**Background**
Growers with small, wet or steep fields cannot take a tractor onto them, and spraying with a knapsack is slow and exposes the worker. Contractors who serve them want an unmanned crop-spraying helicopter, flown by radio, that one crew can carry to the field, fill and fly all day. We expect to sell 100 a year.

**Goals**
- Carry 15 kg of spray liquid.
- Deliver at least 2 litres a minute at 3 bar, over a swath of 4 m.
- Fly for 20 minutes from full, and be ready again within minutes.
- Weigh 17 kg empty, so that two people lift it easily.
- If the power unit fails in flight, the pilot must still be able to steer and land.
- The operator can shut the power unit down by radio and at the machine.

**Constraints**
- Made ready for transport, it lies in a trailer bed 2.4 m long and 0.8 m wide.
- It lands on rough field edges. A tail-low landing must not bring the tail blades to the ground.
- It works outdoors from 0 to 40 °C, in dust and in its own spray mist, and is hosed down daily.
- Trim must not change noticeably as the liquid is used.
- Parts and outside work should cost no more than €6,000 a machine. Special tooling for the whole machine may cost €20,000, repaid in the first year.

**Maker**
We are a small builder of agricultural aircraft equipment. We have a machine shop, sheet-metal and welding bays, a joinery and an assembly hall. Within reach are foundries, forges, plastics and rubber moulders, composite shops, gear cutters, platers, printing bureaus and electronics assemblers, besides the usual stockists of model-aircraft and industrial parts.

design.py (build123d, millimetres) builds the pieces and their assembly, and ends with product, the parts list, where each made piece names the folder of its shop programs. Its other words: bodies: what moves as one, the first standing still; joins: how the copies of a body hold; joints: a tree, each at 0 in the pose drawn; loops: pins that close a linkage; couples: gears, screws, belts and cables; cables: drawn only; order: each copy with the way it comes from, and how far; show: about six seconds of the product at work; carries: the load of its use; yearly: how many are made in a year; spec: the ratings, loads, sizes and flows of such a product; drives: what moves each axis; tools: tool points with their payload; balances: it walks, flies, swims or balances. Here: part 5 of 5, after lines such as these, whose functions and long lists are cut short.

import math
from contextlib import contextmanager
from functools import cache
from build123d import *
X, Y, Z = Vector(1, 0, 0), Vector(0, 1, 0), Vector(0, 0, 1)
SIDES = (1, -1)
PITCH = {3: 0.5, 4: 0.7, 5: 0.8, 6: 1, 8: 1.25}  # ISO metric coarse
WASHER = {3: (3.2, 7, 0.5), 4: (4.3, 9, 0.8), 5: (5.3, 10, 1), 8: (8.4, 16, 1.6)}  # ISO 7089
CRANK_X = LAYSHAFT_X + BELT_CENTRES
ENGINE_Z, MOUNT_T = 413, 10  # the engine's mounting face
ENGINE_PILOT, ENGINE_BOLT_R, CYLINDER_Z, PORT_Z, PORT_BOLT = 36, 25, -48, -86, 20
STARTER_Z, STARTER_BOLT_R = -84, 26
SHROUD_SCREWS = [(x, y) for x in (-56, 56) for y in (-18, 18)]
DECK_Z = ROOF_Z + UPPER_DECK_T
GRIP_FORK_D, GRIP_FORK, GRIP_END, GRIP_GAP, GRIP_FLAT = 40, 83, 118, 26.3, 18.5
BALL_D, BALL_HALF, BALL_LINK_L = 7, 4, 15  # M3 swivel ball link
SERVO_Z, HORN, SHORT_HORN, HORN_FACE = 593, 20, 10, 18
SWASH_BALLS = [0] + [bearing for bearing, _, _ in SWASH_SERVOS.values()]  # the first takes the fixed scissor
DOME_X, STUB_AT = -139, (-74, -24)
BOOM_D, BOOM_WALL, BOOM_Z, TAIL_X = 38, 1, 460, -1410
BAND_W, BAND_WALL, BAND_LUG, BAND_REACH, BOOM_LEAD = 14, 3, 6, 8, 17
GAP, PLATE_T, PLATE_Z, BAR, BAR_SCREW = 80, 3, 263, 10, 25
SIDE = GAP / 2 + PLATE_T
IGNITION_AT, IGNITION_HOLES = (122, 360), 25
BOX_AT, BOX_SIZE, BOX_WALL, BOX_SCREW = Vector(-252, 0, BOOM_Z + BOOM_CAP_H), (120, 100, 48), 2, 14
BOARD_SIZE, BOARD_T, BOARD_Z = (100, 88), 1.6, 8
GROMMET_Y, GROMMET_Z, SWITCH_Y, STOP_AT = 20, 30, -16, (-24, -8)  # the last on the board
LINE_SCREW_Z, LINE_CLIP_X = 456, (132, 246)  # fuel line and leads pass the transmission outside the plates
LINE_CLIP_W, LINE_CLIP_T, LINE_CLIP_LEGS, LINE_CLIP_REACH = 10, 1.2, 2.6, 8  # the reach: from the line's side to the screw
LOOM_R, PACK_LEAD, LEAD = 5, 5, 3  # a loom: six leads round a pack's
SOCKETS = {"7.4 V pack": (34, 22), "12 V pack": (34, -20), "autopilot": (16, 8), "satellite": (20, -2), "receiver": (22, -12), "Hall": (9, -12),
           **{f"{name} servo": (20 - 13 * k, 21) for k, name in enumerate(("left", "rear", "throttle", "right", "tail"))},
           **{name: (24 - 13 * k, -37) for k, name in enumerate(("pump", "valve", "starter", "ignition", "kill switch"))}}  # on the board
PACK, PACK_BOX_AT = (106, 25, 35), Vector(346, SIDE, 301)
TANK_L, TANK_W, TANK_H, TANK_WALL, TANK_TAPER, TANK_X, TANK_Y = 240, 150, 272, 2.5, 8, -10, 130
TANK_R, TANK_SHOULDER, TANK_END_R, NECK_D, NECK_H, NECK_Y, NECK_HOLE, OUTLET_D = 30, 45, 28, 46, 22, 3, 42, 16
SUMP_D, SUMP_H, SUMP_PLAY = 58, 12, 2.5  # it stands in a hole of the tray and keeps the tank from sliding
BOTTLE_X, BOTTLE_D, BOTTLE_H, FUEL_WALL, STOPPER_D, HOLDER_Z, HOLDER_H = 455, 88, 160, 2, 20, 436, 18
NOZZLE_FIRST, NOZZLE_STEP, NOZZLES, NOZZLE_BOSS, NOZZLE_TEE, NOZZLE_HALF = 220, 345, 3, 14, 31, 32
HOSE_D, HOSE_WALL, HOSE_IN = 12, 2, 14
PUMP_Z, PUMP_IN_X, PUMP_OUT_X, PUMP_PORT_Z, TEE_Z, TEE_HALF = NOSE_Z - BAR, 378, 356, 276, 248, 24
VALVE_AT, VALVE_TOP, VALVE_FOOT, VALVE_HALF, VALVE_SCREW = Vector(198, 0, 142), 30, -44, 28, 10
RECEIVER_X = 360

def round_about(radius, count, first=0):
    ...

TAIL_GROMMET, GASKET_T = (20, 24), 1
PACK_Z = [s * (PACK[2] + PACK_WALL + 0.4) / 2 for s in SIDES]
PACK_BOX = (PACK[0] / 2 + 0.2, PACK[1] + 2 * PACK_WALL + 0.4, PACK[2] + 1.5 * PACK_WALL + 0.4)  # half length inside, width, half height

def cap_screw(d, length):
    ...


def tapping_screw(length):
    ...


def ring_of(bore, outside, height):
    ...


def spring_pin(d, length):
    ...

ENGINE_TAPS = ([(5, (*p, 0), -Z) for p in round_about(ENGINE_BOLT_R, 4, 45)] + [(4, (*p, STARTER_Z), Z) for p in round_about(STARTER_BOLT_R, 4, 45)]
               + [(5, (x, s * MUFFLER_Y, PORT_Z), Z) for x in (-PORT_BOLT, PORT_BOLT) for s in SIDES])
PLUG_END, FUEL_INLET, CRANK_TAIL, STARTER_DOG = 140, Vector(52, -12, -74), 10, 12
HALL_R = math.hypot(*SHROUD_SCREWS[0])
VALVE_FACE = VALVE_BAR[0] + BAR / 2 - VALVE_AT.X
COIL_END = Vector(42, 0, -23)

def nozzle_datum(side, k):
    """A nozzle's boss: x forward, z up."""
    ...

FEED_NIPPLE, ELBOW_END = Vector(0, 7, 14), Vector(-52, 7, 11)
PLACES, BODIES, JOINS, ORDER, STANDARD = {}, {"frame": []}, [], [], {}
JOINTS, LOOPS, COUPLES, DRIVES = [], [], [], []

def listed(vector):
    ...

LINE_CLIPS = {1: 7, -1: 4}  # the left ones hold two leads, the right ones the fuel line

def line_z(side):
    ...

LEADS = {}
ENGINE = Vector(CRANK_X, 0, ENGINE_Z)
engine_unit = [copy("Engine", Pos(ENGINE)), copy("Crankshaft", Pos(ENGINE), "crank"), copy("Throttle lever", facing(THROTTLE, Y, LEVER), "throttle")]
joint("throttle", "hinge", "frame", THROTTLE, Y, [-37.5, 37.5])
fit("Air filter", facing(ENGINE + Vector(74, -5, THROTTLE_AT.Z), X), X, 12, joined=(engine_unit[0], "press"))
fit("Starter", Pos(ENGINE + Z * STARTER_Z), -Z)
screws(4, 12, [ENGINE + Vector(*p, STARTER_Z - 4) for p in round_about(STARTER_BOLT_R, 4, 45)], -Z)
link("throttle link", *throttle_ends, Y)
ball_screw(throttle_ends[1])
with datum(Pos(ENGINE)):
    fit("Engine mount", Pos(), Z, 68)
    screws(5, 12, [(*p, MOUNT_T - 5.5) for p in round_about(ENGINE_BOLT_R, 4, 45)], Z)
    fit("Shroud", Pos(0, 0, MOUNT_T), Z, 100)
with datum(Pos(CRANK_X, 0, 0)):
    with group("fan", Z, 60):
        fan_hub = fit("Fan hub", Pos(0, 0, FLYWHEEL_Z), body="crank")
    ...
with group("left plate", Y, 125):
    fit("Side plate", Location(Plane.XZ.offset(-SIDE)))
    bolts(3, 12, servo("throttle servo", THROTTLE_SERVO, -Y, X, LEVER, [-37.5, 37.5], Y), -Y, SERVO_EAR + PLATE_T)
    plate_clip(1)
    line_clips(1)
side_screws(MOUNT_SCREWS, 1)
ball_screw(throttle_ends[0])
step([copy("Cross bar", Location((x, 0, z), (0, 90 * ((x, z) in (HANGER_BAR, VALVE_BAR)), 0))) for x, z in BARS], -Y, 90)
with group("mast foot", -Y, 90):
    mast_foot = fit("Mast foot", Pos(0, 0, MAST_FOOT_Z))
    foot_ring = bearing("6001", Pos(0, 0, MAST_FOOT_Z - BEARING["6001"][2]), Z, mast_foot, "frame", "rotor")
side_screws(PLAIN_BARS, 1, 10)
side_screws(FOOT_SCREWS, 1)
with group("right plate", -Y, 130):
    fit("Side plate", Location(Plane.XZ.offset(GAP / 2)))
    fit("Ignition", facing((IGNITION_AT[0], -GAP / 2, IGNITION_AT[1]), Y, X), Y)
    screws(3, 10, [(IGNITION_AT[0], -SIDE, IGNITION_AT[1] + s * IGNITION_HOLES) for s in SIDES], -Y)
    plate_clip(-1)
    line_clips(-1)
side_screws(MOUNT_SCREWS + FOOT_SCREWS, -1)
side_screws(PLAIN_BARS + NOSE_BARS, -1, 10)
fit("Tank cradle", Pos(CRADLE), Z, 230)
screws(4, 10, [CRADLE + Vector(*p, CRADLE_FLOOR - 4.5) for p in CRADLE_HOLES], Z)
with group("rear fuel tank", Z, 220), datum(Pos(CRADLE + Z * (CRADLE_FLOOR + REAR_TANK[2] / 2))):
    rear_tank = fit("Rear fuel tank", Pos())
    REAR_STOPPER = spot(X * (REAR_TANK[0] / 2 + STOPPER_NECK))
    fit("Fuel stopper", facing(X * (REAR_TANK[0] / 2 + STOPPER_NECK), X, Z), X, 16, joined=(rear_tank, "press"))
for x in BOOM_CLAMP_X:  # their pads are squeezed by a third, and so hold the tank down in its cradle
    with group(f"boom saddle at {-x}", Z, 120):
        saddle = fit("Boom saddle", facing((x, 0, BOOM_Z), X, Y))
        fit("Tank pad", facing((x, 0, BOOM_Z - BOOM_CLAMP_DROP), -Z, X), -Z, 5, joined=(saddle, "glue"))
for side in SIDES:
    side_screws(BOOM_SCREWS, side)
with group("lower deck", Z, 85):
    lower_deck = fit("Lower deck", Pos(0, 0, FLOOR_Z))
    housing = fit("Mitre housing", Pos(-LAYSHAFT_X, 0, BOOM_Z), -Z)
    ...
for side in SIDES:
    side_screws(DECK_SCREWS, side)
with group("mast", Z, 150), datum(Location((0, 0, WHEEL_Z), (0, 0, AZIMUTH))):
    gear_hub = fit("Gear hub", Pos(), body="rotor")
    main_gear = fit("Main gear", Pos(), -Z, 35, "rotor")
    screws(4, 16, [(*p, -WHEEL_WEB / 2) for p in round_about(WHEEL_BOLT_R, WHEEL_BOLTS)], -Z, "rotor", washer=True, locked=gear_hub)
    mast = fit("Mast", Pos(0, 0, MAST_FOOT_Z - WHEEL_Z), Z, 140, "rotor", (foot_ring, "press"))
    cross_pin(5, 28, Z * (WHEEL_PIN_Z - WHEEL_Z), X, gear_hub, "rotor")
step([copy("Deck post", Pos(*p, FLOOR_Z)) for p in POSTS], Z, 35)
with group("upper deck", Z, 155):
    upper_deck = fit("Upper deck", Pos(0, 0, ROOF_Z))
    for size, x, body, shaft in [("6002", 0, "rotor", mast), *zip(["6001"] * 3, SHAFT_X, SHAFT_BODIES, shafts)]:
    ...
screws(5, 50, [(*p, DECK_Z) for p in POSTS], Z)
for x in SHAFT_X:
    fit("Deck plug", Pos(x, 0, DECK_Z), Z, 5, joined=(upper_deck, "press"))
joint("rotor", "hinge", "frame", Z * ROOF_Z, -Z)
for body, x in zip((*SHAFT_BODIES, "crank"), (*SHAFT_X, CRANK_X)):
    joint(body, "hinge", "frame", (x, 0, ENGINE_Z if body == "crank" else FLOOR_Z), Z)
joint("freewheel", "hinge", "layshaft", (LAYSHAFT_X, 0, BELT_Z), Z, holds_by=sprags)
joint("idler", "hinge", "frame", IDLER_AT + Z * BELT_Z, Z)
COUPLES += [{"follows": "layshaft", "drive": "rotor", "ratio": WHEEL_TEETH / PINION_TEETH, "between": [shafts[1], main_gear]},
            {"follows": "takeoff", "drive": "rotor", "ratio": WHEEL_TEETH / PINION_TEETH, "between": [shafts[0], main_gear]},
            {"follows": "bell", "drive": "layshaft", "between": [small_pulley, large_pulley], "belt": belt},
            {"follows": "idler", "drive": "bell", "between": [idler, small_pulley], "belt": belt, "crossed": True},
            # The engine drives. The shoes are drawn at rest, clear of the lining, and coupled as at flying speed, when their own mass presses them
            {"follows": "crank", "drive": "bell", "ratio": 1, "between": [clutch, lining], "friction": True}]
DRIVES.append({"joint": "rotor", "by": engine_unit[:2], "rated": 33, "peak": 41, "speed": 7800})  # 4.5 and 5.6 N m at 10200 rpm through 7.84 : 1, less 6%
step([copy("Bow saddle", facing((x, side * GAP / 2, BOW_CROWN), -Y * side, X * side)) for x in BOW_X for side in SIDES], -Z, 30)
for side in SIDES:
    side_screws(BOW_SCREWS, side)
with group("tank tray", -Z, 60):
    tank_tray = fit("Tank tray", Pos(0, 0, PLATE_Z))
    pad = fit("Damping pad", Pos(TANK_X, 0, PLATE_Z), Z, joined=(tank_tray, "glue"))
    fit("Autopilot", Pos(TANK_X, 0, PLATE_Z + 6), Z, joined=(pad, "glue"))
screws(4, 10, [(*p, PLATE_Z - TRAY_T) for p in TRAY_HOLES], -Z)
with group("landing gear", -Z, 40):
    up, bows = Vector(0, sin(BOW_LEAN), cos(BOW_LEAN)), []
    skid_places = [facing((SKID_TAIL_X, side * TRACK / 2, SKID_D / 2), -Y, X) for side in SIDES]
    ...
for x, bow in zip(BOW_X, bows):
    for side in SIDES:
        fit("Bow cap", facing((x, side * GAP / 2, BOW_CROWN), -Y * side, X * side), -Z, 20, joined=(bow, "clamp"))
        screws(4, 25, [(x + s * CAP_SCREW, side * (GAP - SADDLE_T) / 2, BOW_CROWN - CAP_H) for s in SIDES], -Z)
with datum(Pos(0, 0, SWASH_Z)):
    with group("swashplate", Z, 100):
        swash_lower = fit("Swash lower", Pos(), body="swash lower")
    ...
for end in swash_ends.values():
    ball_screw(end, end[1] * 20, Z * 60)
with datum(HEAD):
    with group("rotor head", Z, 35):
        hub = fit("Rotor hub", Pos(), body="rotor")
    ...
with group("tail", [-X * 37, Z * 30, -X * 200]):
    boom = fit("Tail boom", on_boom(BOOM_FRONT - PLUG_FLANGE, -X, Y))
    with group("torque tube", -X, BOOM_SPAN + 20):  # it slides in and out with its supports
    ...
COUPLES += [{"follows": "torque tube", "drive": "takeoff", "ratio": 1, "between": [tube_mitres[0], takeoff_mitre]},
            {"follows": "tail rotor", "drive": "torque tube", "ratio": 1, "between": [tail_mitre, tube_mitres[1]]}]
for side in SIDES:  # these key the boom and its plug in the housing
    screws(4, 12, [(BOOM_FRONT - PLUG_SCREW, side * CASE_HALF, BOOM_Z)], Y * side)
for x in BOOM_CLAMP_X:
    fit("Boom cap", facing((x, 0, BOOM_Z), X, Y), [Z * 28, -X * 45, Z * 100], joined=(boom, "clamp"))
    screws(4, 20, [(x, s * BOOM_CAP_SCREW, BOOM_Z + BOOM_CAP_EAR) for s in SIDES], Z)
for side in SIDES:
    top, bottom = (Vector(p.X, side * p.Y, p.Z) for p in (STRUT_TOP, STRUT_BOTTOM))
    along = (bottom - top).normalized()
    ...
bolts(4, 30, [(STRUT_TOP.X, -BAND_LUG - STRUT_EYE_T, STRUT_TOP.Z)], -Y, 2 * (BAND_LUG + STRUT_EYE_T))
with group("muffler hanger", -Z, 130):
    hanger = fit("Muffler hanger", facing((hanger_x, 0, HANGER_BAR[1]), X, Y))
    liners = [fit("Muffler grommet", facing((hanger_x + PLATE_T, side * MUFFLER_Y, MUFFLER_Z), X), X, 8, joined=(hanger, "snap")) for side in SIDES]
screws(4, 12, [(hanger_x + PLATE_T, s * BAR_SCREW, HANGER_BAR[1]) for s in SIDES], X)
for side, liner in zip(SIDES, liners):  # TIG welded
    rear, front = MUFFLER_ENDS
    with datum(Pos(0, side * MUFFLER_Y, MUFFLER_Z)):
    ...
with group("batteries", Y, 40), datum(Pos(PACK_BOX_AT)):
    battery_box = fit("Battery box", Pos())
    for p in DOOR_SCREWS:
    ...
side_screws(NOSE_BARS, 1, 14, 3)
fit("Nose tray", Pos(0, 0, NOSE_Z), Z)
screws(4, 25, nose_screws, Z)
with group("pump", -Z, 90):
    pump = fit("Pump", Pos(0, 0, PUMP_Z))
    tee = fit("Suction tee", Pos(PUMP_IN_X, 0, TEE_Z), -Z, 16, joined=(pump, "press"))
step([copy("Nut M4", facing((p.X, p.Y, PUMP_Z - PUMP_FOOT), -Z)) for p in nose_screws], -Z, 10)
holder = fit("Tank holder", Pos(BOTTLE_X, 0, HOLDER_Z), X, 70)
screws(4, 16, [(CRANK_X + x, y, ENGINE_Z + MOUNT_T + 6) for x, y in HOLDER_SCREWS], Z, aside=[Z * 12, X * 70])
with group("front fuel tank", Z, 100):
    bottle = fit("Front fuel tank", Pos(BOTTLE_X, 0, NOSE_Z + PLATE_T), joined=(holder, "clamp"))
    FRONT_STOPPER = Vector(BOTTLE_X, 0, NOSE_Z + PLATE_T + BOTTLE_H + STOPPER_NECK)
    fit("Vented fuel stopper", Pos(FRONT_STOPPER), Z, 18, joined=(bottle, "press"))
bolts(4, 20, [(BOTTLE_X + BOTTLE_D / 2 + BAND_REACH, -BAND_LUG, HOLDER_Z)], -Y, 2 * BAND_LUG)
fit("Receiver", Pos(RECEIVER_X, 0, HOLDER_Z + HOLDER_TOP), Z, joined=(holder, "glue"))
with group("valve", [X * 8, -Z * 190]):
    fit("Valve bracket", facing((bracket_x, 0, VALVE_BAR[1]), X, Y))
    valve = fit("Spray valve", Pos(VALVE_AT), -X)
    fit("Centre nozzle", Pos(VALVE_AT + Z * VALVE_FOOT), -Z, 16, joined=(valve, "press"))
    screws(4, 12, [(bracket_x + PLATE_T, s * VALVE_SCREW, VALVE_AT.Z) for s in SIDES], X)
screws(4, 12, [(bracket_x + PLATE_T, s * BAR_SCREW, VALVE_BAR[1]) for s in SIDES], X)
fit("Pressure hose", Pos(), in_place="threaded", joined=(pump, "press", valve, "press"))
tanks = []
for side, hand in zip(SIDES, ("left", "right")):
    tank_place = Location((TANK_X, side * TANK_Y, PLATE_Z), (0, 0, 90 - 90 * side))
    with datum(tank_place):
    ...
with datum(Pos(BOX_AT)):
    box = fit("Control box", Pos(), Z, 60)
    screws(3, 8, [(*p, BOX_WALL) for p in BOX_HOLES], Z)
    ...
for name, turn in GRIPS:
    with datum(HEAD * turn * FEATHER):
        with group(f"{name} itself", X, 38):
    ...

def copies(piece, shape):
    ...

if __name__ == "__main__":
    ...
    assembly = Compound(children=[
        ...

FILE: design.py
        *copies("Screw M4x45", cap_screw(4, 45)),  # Screw M4x45
        *copies("Screw M4x8", cap_screw(4, 8)),  # Screw M4x8
        *copies("Screw M5x12", cap_screw(5, 12)),  # Screw M5x12
        *copies("Screw M5x20", cap_screw(5, 20)),  # Screw M5x20
        *copies("Screw M5x35", cap_screw(5, 35)),  # Screw M5x35
        *copies("Screw M5x45", cap_screw(5, 45)),  # Screw M5x45
        *copies("Screw M5x50", cap_screw(5, 50)),  # Screw M5x50
        *copies("Screw M6x12", cap_screw(6, 12)),  # Screw M6x12
        *copies("Screw M6x16", cap_screw(6, 16)),  # Screw M6x16
        *copies("Spring pin 2.5x16", spring_pin(2.5, 16)),  # Spring pin 2.5x16
        *copies("Spring pin 4x24", spring_pin(4, 24)),  # Spring pin 4x24

        *copies("Spring pin 4x30", spring_pin(4, 30)),  # Spring pin 4x30
        *copies("Spring pin 4x40", spring_pin(4, 40)),  # Spring pin 4x40
        *copies("Spring pin 5x28", spring_pin(5, 28)),  # Spring pin 5x28
        *copies("Tapping screw 6.5", tapping_screw(6.5)),  # Tapping screw 6.5
        *copies("Tapping screw 9.5", tapping_screw(9.5)),  # Tapping screw 9.5
        *copies("Washer M3", ring_of(*WASHER[3])),  # Washer M3
        *copies("Washer M4", ring_of(*WASHER[4])),  # Washer M4
        *copies("Washer M5", ring_of(*WASHER[5])),  # Washer M5
        *copies("Washer M8", ring_of(*WASHER[8])),  # Washer M8
    ])


# ================================================================ product
ALU, STRONG, NYLON = "aluminium 6061-T6", "aluminium 7075-T6", "PA12"
SILVER, WHITE, BLACK, DARK = "aluminium", "white paint", "black anodised aluminium", "black plastic"
MADE = [
    (ALU, WHITE, ["Bow", "Tail boom", "Tail guard", "Strut", "Side plate", "Nose tray", "Upper deck"]),
    ("aluminium 6061-T4", WHITE, ["Skid"]),
    (ALU, SILVER, ["Bow saddle", "Bow cap", "Cross bar", "Mast foot", "Lower deck", "Deck post", "Leg clamp", "Muffler hanger", "Valve bracket",
                   "Boom plug", "Shaft support", "Torque tube", "Muffler tube", "Tail pipe", "Header flange", "Pulley spacer", "Tail spacer",
                   "Muffler inlet", "Root spacer", "Swash spacer", "Idler"]),
    (ALU, BLACK, ["Engine mount", "Boom saddle", "Boom cap", "Servo bracket", "Tail case", "Tail cover", "Head button", "Spray boom", "Shroud lid", "Mitre housing"]),
    ("aluminium 6061-T4", SILVER, ["Header"]),
    ("aluminium 5052-H32", SILVER, ["Tank tray", "Muffler baffle"]),
    ("aluminium 3003-H14", SILVER, ["Muffler cone"]),
    (STRONG, SILVER, ["Fan hub", "Gear hub", "Swash upper", "Root plate", "Tail root plate", "Swash retainer", "Idler stud"]),
    (STRONG, BLACK, ["Rotor hub", "Blade grip", "Pitch arm", "Swash lower", "Scissor arm", "Scissor post", "Link eye", "Tail grip", "Pitch yoke", "Pitch ring", "Bellcrank"]),
    ("alloy steel 42CrMo4", "blackened steel", ["Clutch", "Clutch bell", "Clutch shaft", "Spindle", "End washer"]),
    ("alloy steel 42CrMo4", "nickel", ["Tail hub"]),
    ("steel C45", "blackened steel", ["Flywheel"]),
    ("stainless steel 303", "stainless steel", ["Root bush", "Tail root bush"]),
    ("case-hardening steel 16MnCr5", "blackened steel", ["Layshaft", "Takeoff shaft"]),
    ("hardened shaft steel", "nickel", ["Mast", "Tail shaft"]),
    ("brass C360", "brass", ["Pitch slider", "Bellcrank bush", "Grip spacer", "Balance strip"]),
    ("acetal (POM)", DARK, ["Main gear"]),
    ("phenolic laminate", "#6b4a2b plastic", ["Clutch lining"]),
    ("ash", "light grey paint", ["Tail blade"]),
    ("spruce", WHITE, ["Main blade"]),
    ("rubber NBR", "black rubber", ["Damper"]),
    ("HDPE", "white plastic", ["Spray tank", "Front fuel tank", "Rear fuel tank"]),
    (NYLON, DARK, ["Shroud", "Fan", "Boom band", "Guard clamp", "Tail servo mount", "Nozzle band", "Tank cradle", "Tank holder",
                   "Battery box", "Battery door"]),
    (NYLON, "white plastic", ["Control box", "Control box lid", "Strut end"]),
    ("FR4", "green plastic", ["Power board"]),
]


def thread(d, start, way, length, male=False, pitch=None):
    return {"male": male, "d": d, "pitch": pitch or PITCH[d], "from": listed(Vector(start)), "to": listed(Vector(start) + way * length)}


def bought(name, finish, material, grams, *threads, **more):
    return {"bought": name, "finish": finish, "material": material, "grams": grams, **({"threads": list(threads)} if threads else {}), **more}


def hose_of(length):
    return bought(f"spray hose 12 x 8, soft polyurethane, {length} long", "white plastic", "TPU", round(0.075 * length), tube=HOSE_D)


TWIN = "petrol motor 80 cc, two-stroke opposed twin, air-cooled, 4.8 kW steady and 6 kW at most at 10200 rpm, with carburettor, timing sensor and a piloted crank nose"
SERVO = "hobby servo standard 80 g, digital, brushless, steel gears and metal horn, 7.4 V, 4.5 N m and 7 A at stall"
SPRAGS = "sprag freewheel bearing CSK12, 12 x 32 x 10, 9.3 N m"
BALL_LINK, SPHERICAL = "swivel ball link M3 with its 7 mm ball", "spherical plain bearing 15 x 30 x 16, PTFE-lined"
NOZZLE = "nozzle body with anti-drip valve and flat-fan tip, 0.3 l/min at 3 bar, brass M4 insert, push-in 12"
NOZZLE_THREAD = thread(4, (0, 0, 0), X, 9)
SWITCH = "toggle switch 6 A with its panel nut"
PIECES = {name: {"folder": name.lower().replace(" ", "_"), "material": material, "finish": finish} for material, finish, names in MADE for name in names}
PIECES.update(STANDARD)
PIECES.update({
    "Engine": bought(TWIN, "dark grey paint", "aluminium", 2700, *(thread(d, point, way, 10) for d, point, way in ENGINE_TAPS)),
    "Crankshaft": bought(TWIN, "steel", "steel", 150),
    "Throttle lever": bought(TWIN, "brass", "brass", 10, thread(3, (HORN, 0, 0), -Z, 4.5)),
    "Air filter": bought("foam air filter, push-on, 26 mm", "black rubber", "rubber NBR", 30),
    "Starter": bought("electric starter 12 V 250 W, geared, with solenoid switch and one-way drive", "black paint", "steel", 380),
    "Ignition": bought("twin CDI ignition module 6 to 14 V, 0.8 A", "aluminium", "aluminium", 120, *(thread(3, (0, s * IGNITION_HOLES, 0), Z, 8) for s in SIDES)),
    "Hall sensor": bought("Hall speed sensor 5 V", DARK, "PA6", 6),
    "Servo": bought(SERVO, DARK, "PA6-GF30", 76),
    "Servo horn": bought(SERVO, "aluminium", "aluminium", 4, *(thread(3, (r, 0, HORN_FACE), -Z, 5) for r in (SHORT_HORN, HORN))),
    "Ball link": bought(BALL_LINK, DARK, "PA6", 0.6, thread(3, (0, 0, BALL_LINK_L), -Z, 8)),
    "Link ball": bought(BALL_LINK, "chrome", "stainless steel", 1),
    "Swash ball": bought(SPHERICAL, "chrome", "bearing steel", 30),
    "Swash ball seat": bought(SPHERICAL, "steel", "bearing steel", 19),
    "Small pulley": bought("timing pulley 5M, 24 teeth, 25 mm belt, no hub, bore 12, cross-drilled", "aluminium", "aluminium 6061", 73),
    "Large pulley": bought("timing pulley 5M, 40 teeth, 25 mm belt, no flanges, bore 32", "aluminium", "aluminium 6061", 143),
    "Belt": bought("timing belt 5M, high-power glass cord, 25 wide, endless, 355 long, 71 teeth", "black rubber", "rubber", 32, flexible=True),
    "Freewheel": bought(SPRAGS, "steel", "bearing steel", 27),
    "Freewheel inner": bought(SPRAGS, "steel", "bearing steel", 13),
    "Mitre gear": bought("mitre gear, module 1.25, 20 teeth, hardened, bore 8", "steel", "steel C45, hardened", 26),
    "Blade bolt": bought("blade bolt M8 x 50, class 12.9, with 37 of plain shank", "steel", "alloy steel", 25, thread(8, (0, 0, -2 * GRIP_FLAT), -Z, 13, True)),
    "Groove filler": bought("epoxy resin, poured and sanded flush", WHITE, "epoxy", 9),
    "Circlip 10": bought("shaft circlip DIN 471 10 x 1, groove 9.6 x 1.1", "stainless steel", "stainless spring steel 301", 0.4),
    "Circlip 35": bought("shaft circlip DIN 471 35 x 1.5, groove 33 x 1.6", "stainless steel", "stainless spring steel 301", 4),
    "Line clip 4": bought("nylon P-clip 4 mm, 10 wide, M4, black", DARK, "PA6", 0.55, flexible=True),
    "Line clip 7": bought("nylon P-clip 7 mm, 10 wide, M4, black", DARK, "PA6", 0.7, flexible=True),
    "Deck plug": bought("blanking plug for a 23 mm hole", "white plastic", "LDPE", 0.7),
    "Housing plug": bought("rubber blanking plug for a 30 mm hole", "black rubber", "rubber NBR", 2.2),
    "Tank pad": bought("closed-cell NBR foam pad 10 x 50 x 4.5, self-adhesive", "black rubber", "foam", 0.4),
    "Port gasket": bought("exhaust port gasket, graphite on steel, 1 thick", "dark grey paint", "graphite", 2),
    "Exhaust coupler": bought("PTFE exhaust coupler 20 x 26, 40 long", "white plastic", "PTFE", 19),
    "Coupler clip": bought("spring band clip 26, 10 wide", "stainless steel", "stainless spring steel 301", 7),
    "Muffler grommet": bought("silicone grommet for a 66 mm hole and a 60 mm can, 3 mm panel", "dark grey rubber", "silicone", 8, flexible=True),
    "Loom clip": bought("P-clip for a 14 mm loom, 10 wide", DARK, "PA6", 1.3),
    "Grease plug": bought("rubber blanking plug for a 4 mm hole", "black rubber", "rubber NBR", 0.2),
    "Lid gasket": bought("closed-cell EPDM foam gasket 120 x 100, 2 wide, 1.5 thick, self-adhesive", "black rubber", "foam", 0.3, flexible=True),
    "Shim 10": bought("shim ring 10 x 14 x 1, steel", "steel", "steel", 0.6),
    "Shim 8": bought("shim ring 8 x 10 x 0.5, steel", "steel", "steel", 0.1),
    "Skid plug": bought("tube end plug for tube dia. 20", "white plastic", "LDPE", 2),
    "Guard plug": bought("tube end plug for tube dia. 14", "white plastic", "LDPE", 1.2),
    "Boom end plug": bought("tube end plug for tube dia. 16", DARK, "LDPE", 1.5),
    "Filler neck": bought("spin-weld filler neck with a 46 mm thread", "white plastic", "HDPE", 13, thread(NECK_D, (0, 0, NECK_H), -Z, 15, True, 3)),
    "Tank cap": bought("vented screw cap 46 mm with FKM seal", "white plastic", "PP", 16, thread(NECK_D, (0, 0, 0), -Z, 15, False, 3)),
    "Tank strap": bought("webbing strap 10 mm with cam buckle", "grey fabric", "fabric", 16),
    "Tank outlet": bought("tank outlet elbow in FKM grommet, push-in 12", DARK, "rubber FKM", 12),
    "Pump": bought("diaphragm pump 12 V 36 W, 2.5 l/min at 3 bar, with relief valve and speed controller", DARK, "PP", 420),
    "Suction tee": bought("push-in stem tee 12", DARK, "acetal", 16),
    "Spray valve": bought("diaphragm solenoid valve 12 V 5 W with 50-mesh strainer, push-in 12", DARK, "PP", 120,
                          *(thread(4, (VALVE_FACE, s * VALVE_SCREW, 0), -X, 11) for s in SIDES)),
    "Centre nozzle": bought("nozzle with anti-drip valve and flat-fan tip, 0.4 l/min at 3 bar, push-in stem 12", DARK, "PP", 14),
    "Nozzle": bought(NOZZLE + ", through", DARK, "PP", 26, NOZZLE_THREAD),
    "End nozzle left": bought(NOZZLE + ", left end", DARK, "PP", 23, NOZZLE_THREAD),
    "End nozzle right": bought(NOZZLE + ", right end", DARK, "PP", 23, NOZZLE_THREAD),
    "Suction hose left": hose_of(450), "Suction hose right": hose_of(450), "Pressure hose": hose_of(270),
    "Feed hose left": hose_of(440), "Feed hose right": hose_of(440), "Boom hose": hose_of(309),
    "Fuel stopper": bought("expanding fuel tank stopper 20 mm with clamp screw and plates, filter clunk and filler nipple", "light grey rubber", "rubber NBR", 20),
    "Vented fuel stopper": bought("expanding fuel tank stopper 20 mm with clamp screw and plates, clunk, filter elbow and vent tube", "white rubber", "rubber NBR", 26),
    "Battery 12 V": bought("battery, lithium polymer 3S 11.1 V 2200 mAh with protection and thermistor", "dark grey plastic", "lithium polymer", 195),
    "Battery 7.4 V": bought("battery, lithium polymer 2S 7.4 V 3300 mAh with protection and thermistor", "dark grey plastic", "lithium polymer", 195),
    "Autopilot": bought("helicopter autopilot with inertial sensors and barometer, 5 V 2 W", "dark grey plastic", "ABS", 60),
    "Damping pad": bought("damping foam pad 60 x 40 x 6, self-adhesive", "black rubber", "foam", 3),
    "Satellite antenna": bought("satellite receiver and compass in a dome, 5 V", "white plastic", "ASA", 40, thread(4, (0, 0, 0), Z, 9)),
    "Stub antenna": bought("stub antenna for the satellite receiver's correction signal", "white plastic", "ASA", 12, thread(4, (0, 0, 0), Z, 9)),
    "Receiver": bought("radio receiver with whip antenna, 5 V", "grey plastic", "ABS", 35),
    "Stop receiver": bought("coded radio stop receiver 5 V, latching, with built-in antenna and hand-held transmitter", "dark grey plastic", "ABS", 8),
    "Kill switch": bought(SWITCH, "chrome", "brass", 6, thread(6, (0, 0, -BOX_WALL), Z, 7, True, 0.75)),
    "Kill switch nut": {"bought": "ISO4035 M6x0.75", "finish": "chrome"},
    "Grommet": bought("multi-hole sealing grommet for a 20 mm hole, one lead of 5 and six of 3, 2 mm panel", "black rubber", "rubber EPDM", 3, flexible=True),
    "Small grommet": bought("sealing grommet for a 12 mm hole and a lead of 3, 2 mm panel", "black rubber", "rubber EPDM", 1.2, flexible=True),
})
for size, grams in (("51100", (12.4, 7.6)), ("F8-16", (2.4, 1.5))):
    for half, weight in zip(("cage", "washer"), grams):
        PIECES[f"Thrust bearing {size} {half}"] = bought(f"stainless thrust ball bearing S{size}", "stainless steel", "stainless steel 420", weight)
PIECES["Bearing 6807 outer"].update(material="stainless steel", grams=17)
PIECES["Bearing 6807 inner"].update(material="stainless steel", grams=11)


def cable(d, finish, *corners):
    """A cable fast to the frame; it turns each corner at three and a half diameters."""
    points = [Vector(p) for p in corners]
    through = [(points[0], points[1] - points[0])]
    for before, corner, after in zip(points, points[1:], points[2:]):
        a, b = (corner - before).normalized(), (after - corner).normalized()
        reach = max(1, 3.5 * d * math.tan(math.radians(a.get_angle(b) / 2)))
        through += [(corner - a * reach, a), (corner + b * reach, b)]
    through.append((points[-1], points[-1] - points[-2]))
    return {"d": d, "finish": finish, "through": [["frame", [round(v, 2) for v in p], listed(way.normalized())] for p, way in through]}


LOOM_Z, LOOM_DROP_X, LOOM_LOW_Z, LOOM_Y = BOX_AT.Z + GROMMET_Z, 45, 302, 31
LANES = [Vector(), *(Vector(z, y, z) for y, z in round_about(LOOM_R, 6))]  # side by side in a loom


def to_socket(name, z):
    x, y = SOCKETS[name]
    return [(BOX_AT.X + x, y, z), BOX_AT + Vector(x, y, BOARD_Z + BOARD_T)]


def loom(name, side, lane, joins_at, *corners):
    """A lead from its unit into the left or right loom, through the grommet, to its socket on the board."""
    wall = BOX_AT.X + BOX_SIZE[0] / 2
    trunk = [(LOOM_DROP_X, side * LOOM_Y, LOOM_LOW_Z), (LOOM_DROP_X, side * GROMMET_Y, LOOM_Z), (-165, side * GROMMET_Y, LOOM_Z)]
    trunk = {"low": trunk[:2], "drop": trunk[1:2], "high": [(0, side * GROMMET_Y, LOOM_Z)], "box": trunk[2:]}[joins_at]
    inside = Vector(wall - 6, side * GROMMET_Y + LANES[lane].Y, LOOM_Z + LANES[lane].Z)
    return cable(LEAD if lane else PACK_LEAD, "black rubber", *corners, *(Vector(p) + LANES[lane] for p in trunk), inside, *to_socket(name, inside.Z))


def low(side, lane, x):
    return Vector(x, side * LOOM_Y + LANES[lane].Y, LOOM_LOW_Z + LANES[lane].Z)


def outside(side, rise=0):
    """Through the clips outside a side plate, from the front."""
    y = side * (SIDE + LINE_CLIP_T + LINE_CLIPS[side] / 2)
    return [(x, y, line_z(side) + rise) for x in (LINE_CLIP_X[1] + 35, LINE_CLIP_X[0] - 24)]


def servo_lead(name, out=16):
    start, way = LEADS[name]
    return start, start + way * out


PACK_ENDS = [PACK_BOX_AT + Vector(-PACK[0] / 2, PACK_BOX[1] / 2, z) for z in PACK_Z]
STARTER_POST, HALL_END = ENGINE + Vector(21, 0, STARTER_Z - 36), Vector(SHROUD_SCREWS[0]) * (1 + 5 / HALL_R) + Vector(CRANK_X, 0, LID_Z + 3.5)
COIL = Vector(IGNITION_AT[0], -GAP / 2 + 16, IGNITION_AT[1])
ON_DECK, BOX_REAR = DECK_Z + 3, BOX_AT - X * BOX_SIZE[0] / 2

# Rails
#   12 V, 3S pack, 60 A: the starter (25 A, 2 x 4 mm2) and the pump (3 A, 2 x 0.75 mm2) directly; the board by 2 x 1.5 mm2 and a 4 A fuse: valve, starter solenoid
#   7.4 V, 2S pack, 60 A: the board by 2 x 2.5 mm2; five servos, each by 3 x 0.5 mm2 and its own 10 A fuse (2.3 A at the rated torque, 7 A stalled, 35 A if all stall)
#   keep-alive, from either pack through its own 3 A fuse and diode: the 5 V converter, and the ignition behind a 1.5 A fuse
#   5 V, 1 A, from the converter U2: controller U1, autopilot, satellite receiver, radio receiver, stop receiver, Hall sensor
#   U1 measures both packs, stops the pump when the 12 V pack runs low, and warns the autopilot; the board is lacquered
#   each lead has a plug with a blade fuse at its pack (starter 40 A, pump 5 A, board 10 A and 40 A); plugs are not drawn
# Outputs and inputs, each on its own keyed socket
#   the pump's isolated speed input (Q1, pulsed), valve 0.4 A (Q2), starter solenoid 1 A (Q3), ignition 0.8 A (Q4 and Q5, in series with the kill switch): two-core leads
#   left, right, rear, tail and throttle servo: pulse outputs of U1, three-core leads; Hall sensor: U1's capture input, for the governor
#   the ignition is timed by the engine's own sensor
#   autopilot: serial line to U1; the satellite and the radio receiver pass through the board to it
#   the stop receiver drives Q5 itself, without U1; Q5 conducts until the crew's stop is pressed
#   the kill switch, the radio through Q4, or the crew's stop through Q5, cuts the ignition and so stops both rotors
CABLES = [
    cable(6, "red rubber", PACK_ENDS[0] - Z * 3, PACK_ENDS[0] + Vector(-26, 0, -3), (266, 0, STARTER_POST.Z), STARTER_POST),
    cable(3.5, "red rubber", PACK_ENDS[0] + Z * 11, PACK_ENDS[0] + Vector(-29, 0, 11), (264, 6, PUMP_Z - 19), (280, 6, PUMP_Z - 19)),
    loom("12 V pack", -1, 0, "low", PACK_ENDS[0] + Z * 4, PACK_ENDS[0] + Vector(-35, 0, 4), low(-1, 0, 256)),
    loom("7.4 V pack", 1, 0, "low", PACK_ENDS[1], PACK_ENDS[1] - X * 18, (258, 60, 303), low(1, 0, 254)),
    loom("pump", -1, 2, "low", (280, 0, PUMP_Z - 28), (246, 0, PUMP_Z - 28), low(-1, 2, 232)),
    loom("valve", -1, 5, "low", VALVE_AT + COIL_END - X * 8 - Y * 11, VALVE_AT + COIL_END - X * 8 - Y * 24, (214, -29, 262), low(-1, 5, 214)),
    loom("starter", -1, 6, "low", STARTER_POST - X * 42, STARTER_POST - X * 58, low(-1, 6, 154)),
    loom("ignition", -1, 1, "drop", COIL + Vector(-12, 0, 15), (LOOM_DROP_X, COIL.Y + 2, COIL.Z + 15)),
    loom("Hall", -1, 3, "high", HALL_END, HALL_END + Vector(-20, -6.5), (70, -30, HALL_END.Z)),
    loom("autopilot", 1, 5, "drop", (TANK_X + 35, 10, PLATE_Z + 14), (LOOM_DROP_X - 3, 10, PLATE_Z + 14)),
    loom("receiver", 1, 4, "high", (RECEIVER_X - 22, 8, HOLDER_Z + 9), (316, 8, HOLDER_Z + 9), *outside(1, 1.7), (80, 30, 476), (40, 30, 494)),
    loom("throttle servo", 1, 6, "high", *servo_lead("throttle servo"), (312, 52, 440), *outside(1, -1.7), (76, 35, 470), (40, 35, 490)),
    loom("satellite", 1, 3, "box", (DOME_X - 7, 0, DECK_Z + 7), (DOME_X - 30, 0, DECK_Z + 7)),
    cable(2.5, "black rubber", (STUB_AT[0] - 9, STUB_AT[1], DECK_Z + 7), (DOME_X + 20, STUB_AT[1] / 2, DECK_Z + 7), (DOME_X + 6, -3.5, DECK_Z + 7)),
    loom("rear servo", 1, 2, "box", *servo_lead("rear servo", 14), (-110, 42, ON_DECK), (-145, 38, ON_DECK)),
    *(loom(f"{name} servo", side, lane, "box", *servo_lead(f"{name} servo", 18), (10, side * 76, ON_DECK + 5), (-25, side * 50, ON_DECK), (-142, side * 44, ON_DECK))
      for name, side, lane in (("left", 1, 1), ("right", -1, 4))),
    cable(LEAD, "black rubber", *servo_lead("tail servo", 14), (-1336, 29, 432), *((x, BOOM_LEAD, BOOM_Z + BOOM_LEAD) for x in (-1300, -360)),
          BOX_REAR + Vector(-22, *TAIL_GROMMET), BOX_REAR + Vector(10, *TAIL_GROMMET), *to_socket("tail servo", BOX_AT.Z + TAIL_GROMMET[1])),
    cable(2, "red rubber", BOX_REAR + Vector(18, SWITCH_Y, GROMMET_Z), BOX_REAR + Vector(24, SWITCH_Y, GROMMET_Z), *to_socket("kill switch", LOOM_Z)),
    cable(2.5, "black rubber", ENGINE + Vector(-35, 0, -45), (COIL.X, 0, ENGINE_Z - 45), (COIL.X, COIL.Y + 10, ENGINE_Z - 45)),  # timing sensor
    # plug leads
    *(cable(4, "black rubber", COIL + Vector(12, 0, dz), COIL + Vector(28.5, 0, dz), (COIL.X + 28.5, side * (PLUG_END - 7), ENGINE_Z + CYLINDER_Z),
            ENGINE + Vector(-6.5, side * (PLUG_END - 7), CYLINDER_Z)) for side, dz in ((1, -20), (-1, -8))),
    # fuel: from the vented front tank to the rear tank, and from that to the carburettor
    cable(4, "light grey rubber", FRONT_STOPPER + ELBOW_END, FRONT_STOPPER + ELBOW_END - X * 16, (384, -24, line_z(-1)), *outside(-1), (80, -16, line_z(-1) + 4), (78, 0, 395),
          REAR_STOPPER + Vector(50, 7, 1.5), REAR_STOPPER + Vector(14, 7, 1.5)),
    cable(4, "light grey rubber", REAR_STOPPER + Vector(14, -7, 0), REAR_STOPPER + Vector(45, -7, 0), (0, -7, 313), (120, -7, 313), (160, -26, 313), (222, -26, 313),
          ENGINE + FUEL_INLET - Z * 26, ENGINE + FUEL_INLET),
]

CONTROLS = ("rotor", "throttle servo", "left servo", "right servo", "rear servo", "tail servo")
FLIGHT = [(180, 30, -12, -12, -12, 0),  # run up
          (450, 32, 22, 22, 22, 12),  # lift off
          (720, 20, -8, -8, 18, 4),  # lean forward along the row
          (990, 24, 18, -14, 2, -18),  # roll and yaw at its end
          (1260, -30, -20, -20, -20, 0)]  # settle

product = {
    "name": "Unmanned crop-spraying helicopter",
    "yearly": 100,
    "pieces": PIECES,
    "bodies": BODIES,
    "joins": JOINS,
    "joints": JOINTS,
    "loops": LOOPS,
    "couples": COUPLES,
    "drives": DRIVES,
    "tools": [{"on": tank_tray, "at": [TANK_X, 0, PLATE_Z + TANK_H / 2], "payload_kg": 15}],
    "balances": True,
    "cables": CABLES,
    "order": ORDER,
    "carries": [{"on": tanks, "newtons": 150}],
    "show": [{"move": dict(zip(CONTROLS, row)), "seconds": 1.2, "steady": True} for row in FLIGHT],
    "spec": {"grams": 17000,
             "volts": 12,
             "flows": [{"of": "water", "bar": 3, "bore": 1, "in": listed(Vector(TANK_X, side * TANK_Y, PLATE_Z - SUMP_H + TANK_WALL)),
                        "out": listed((nozzle_datum(side, NOZZLES - 1) * Pos(NOZZLE_BOSS, 0, -24)).position)} for side in SIDES]},
}
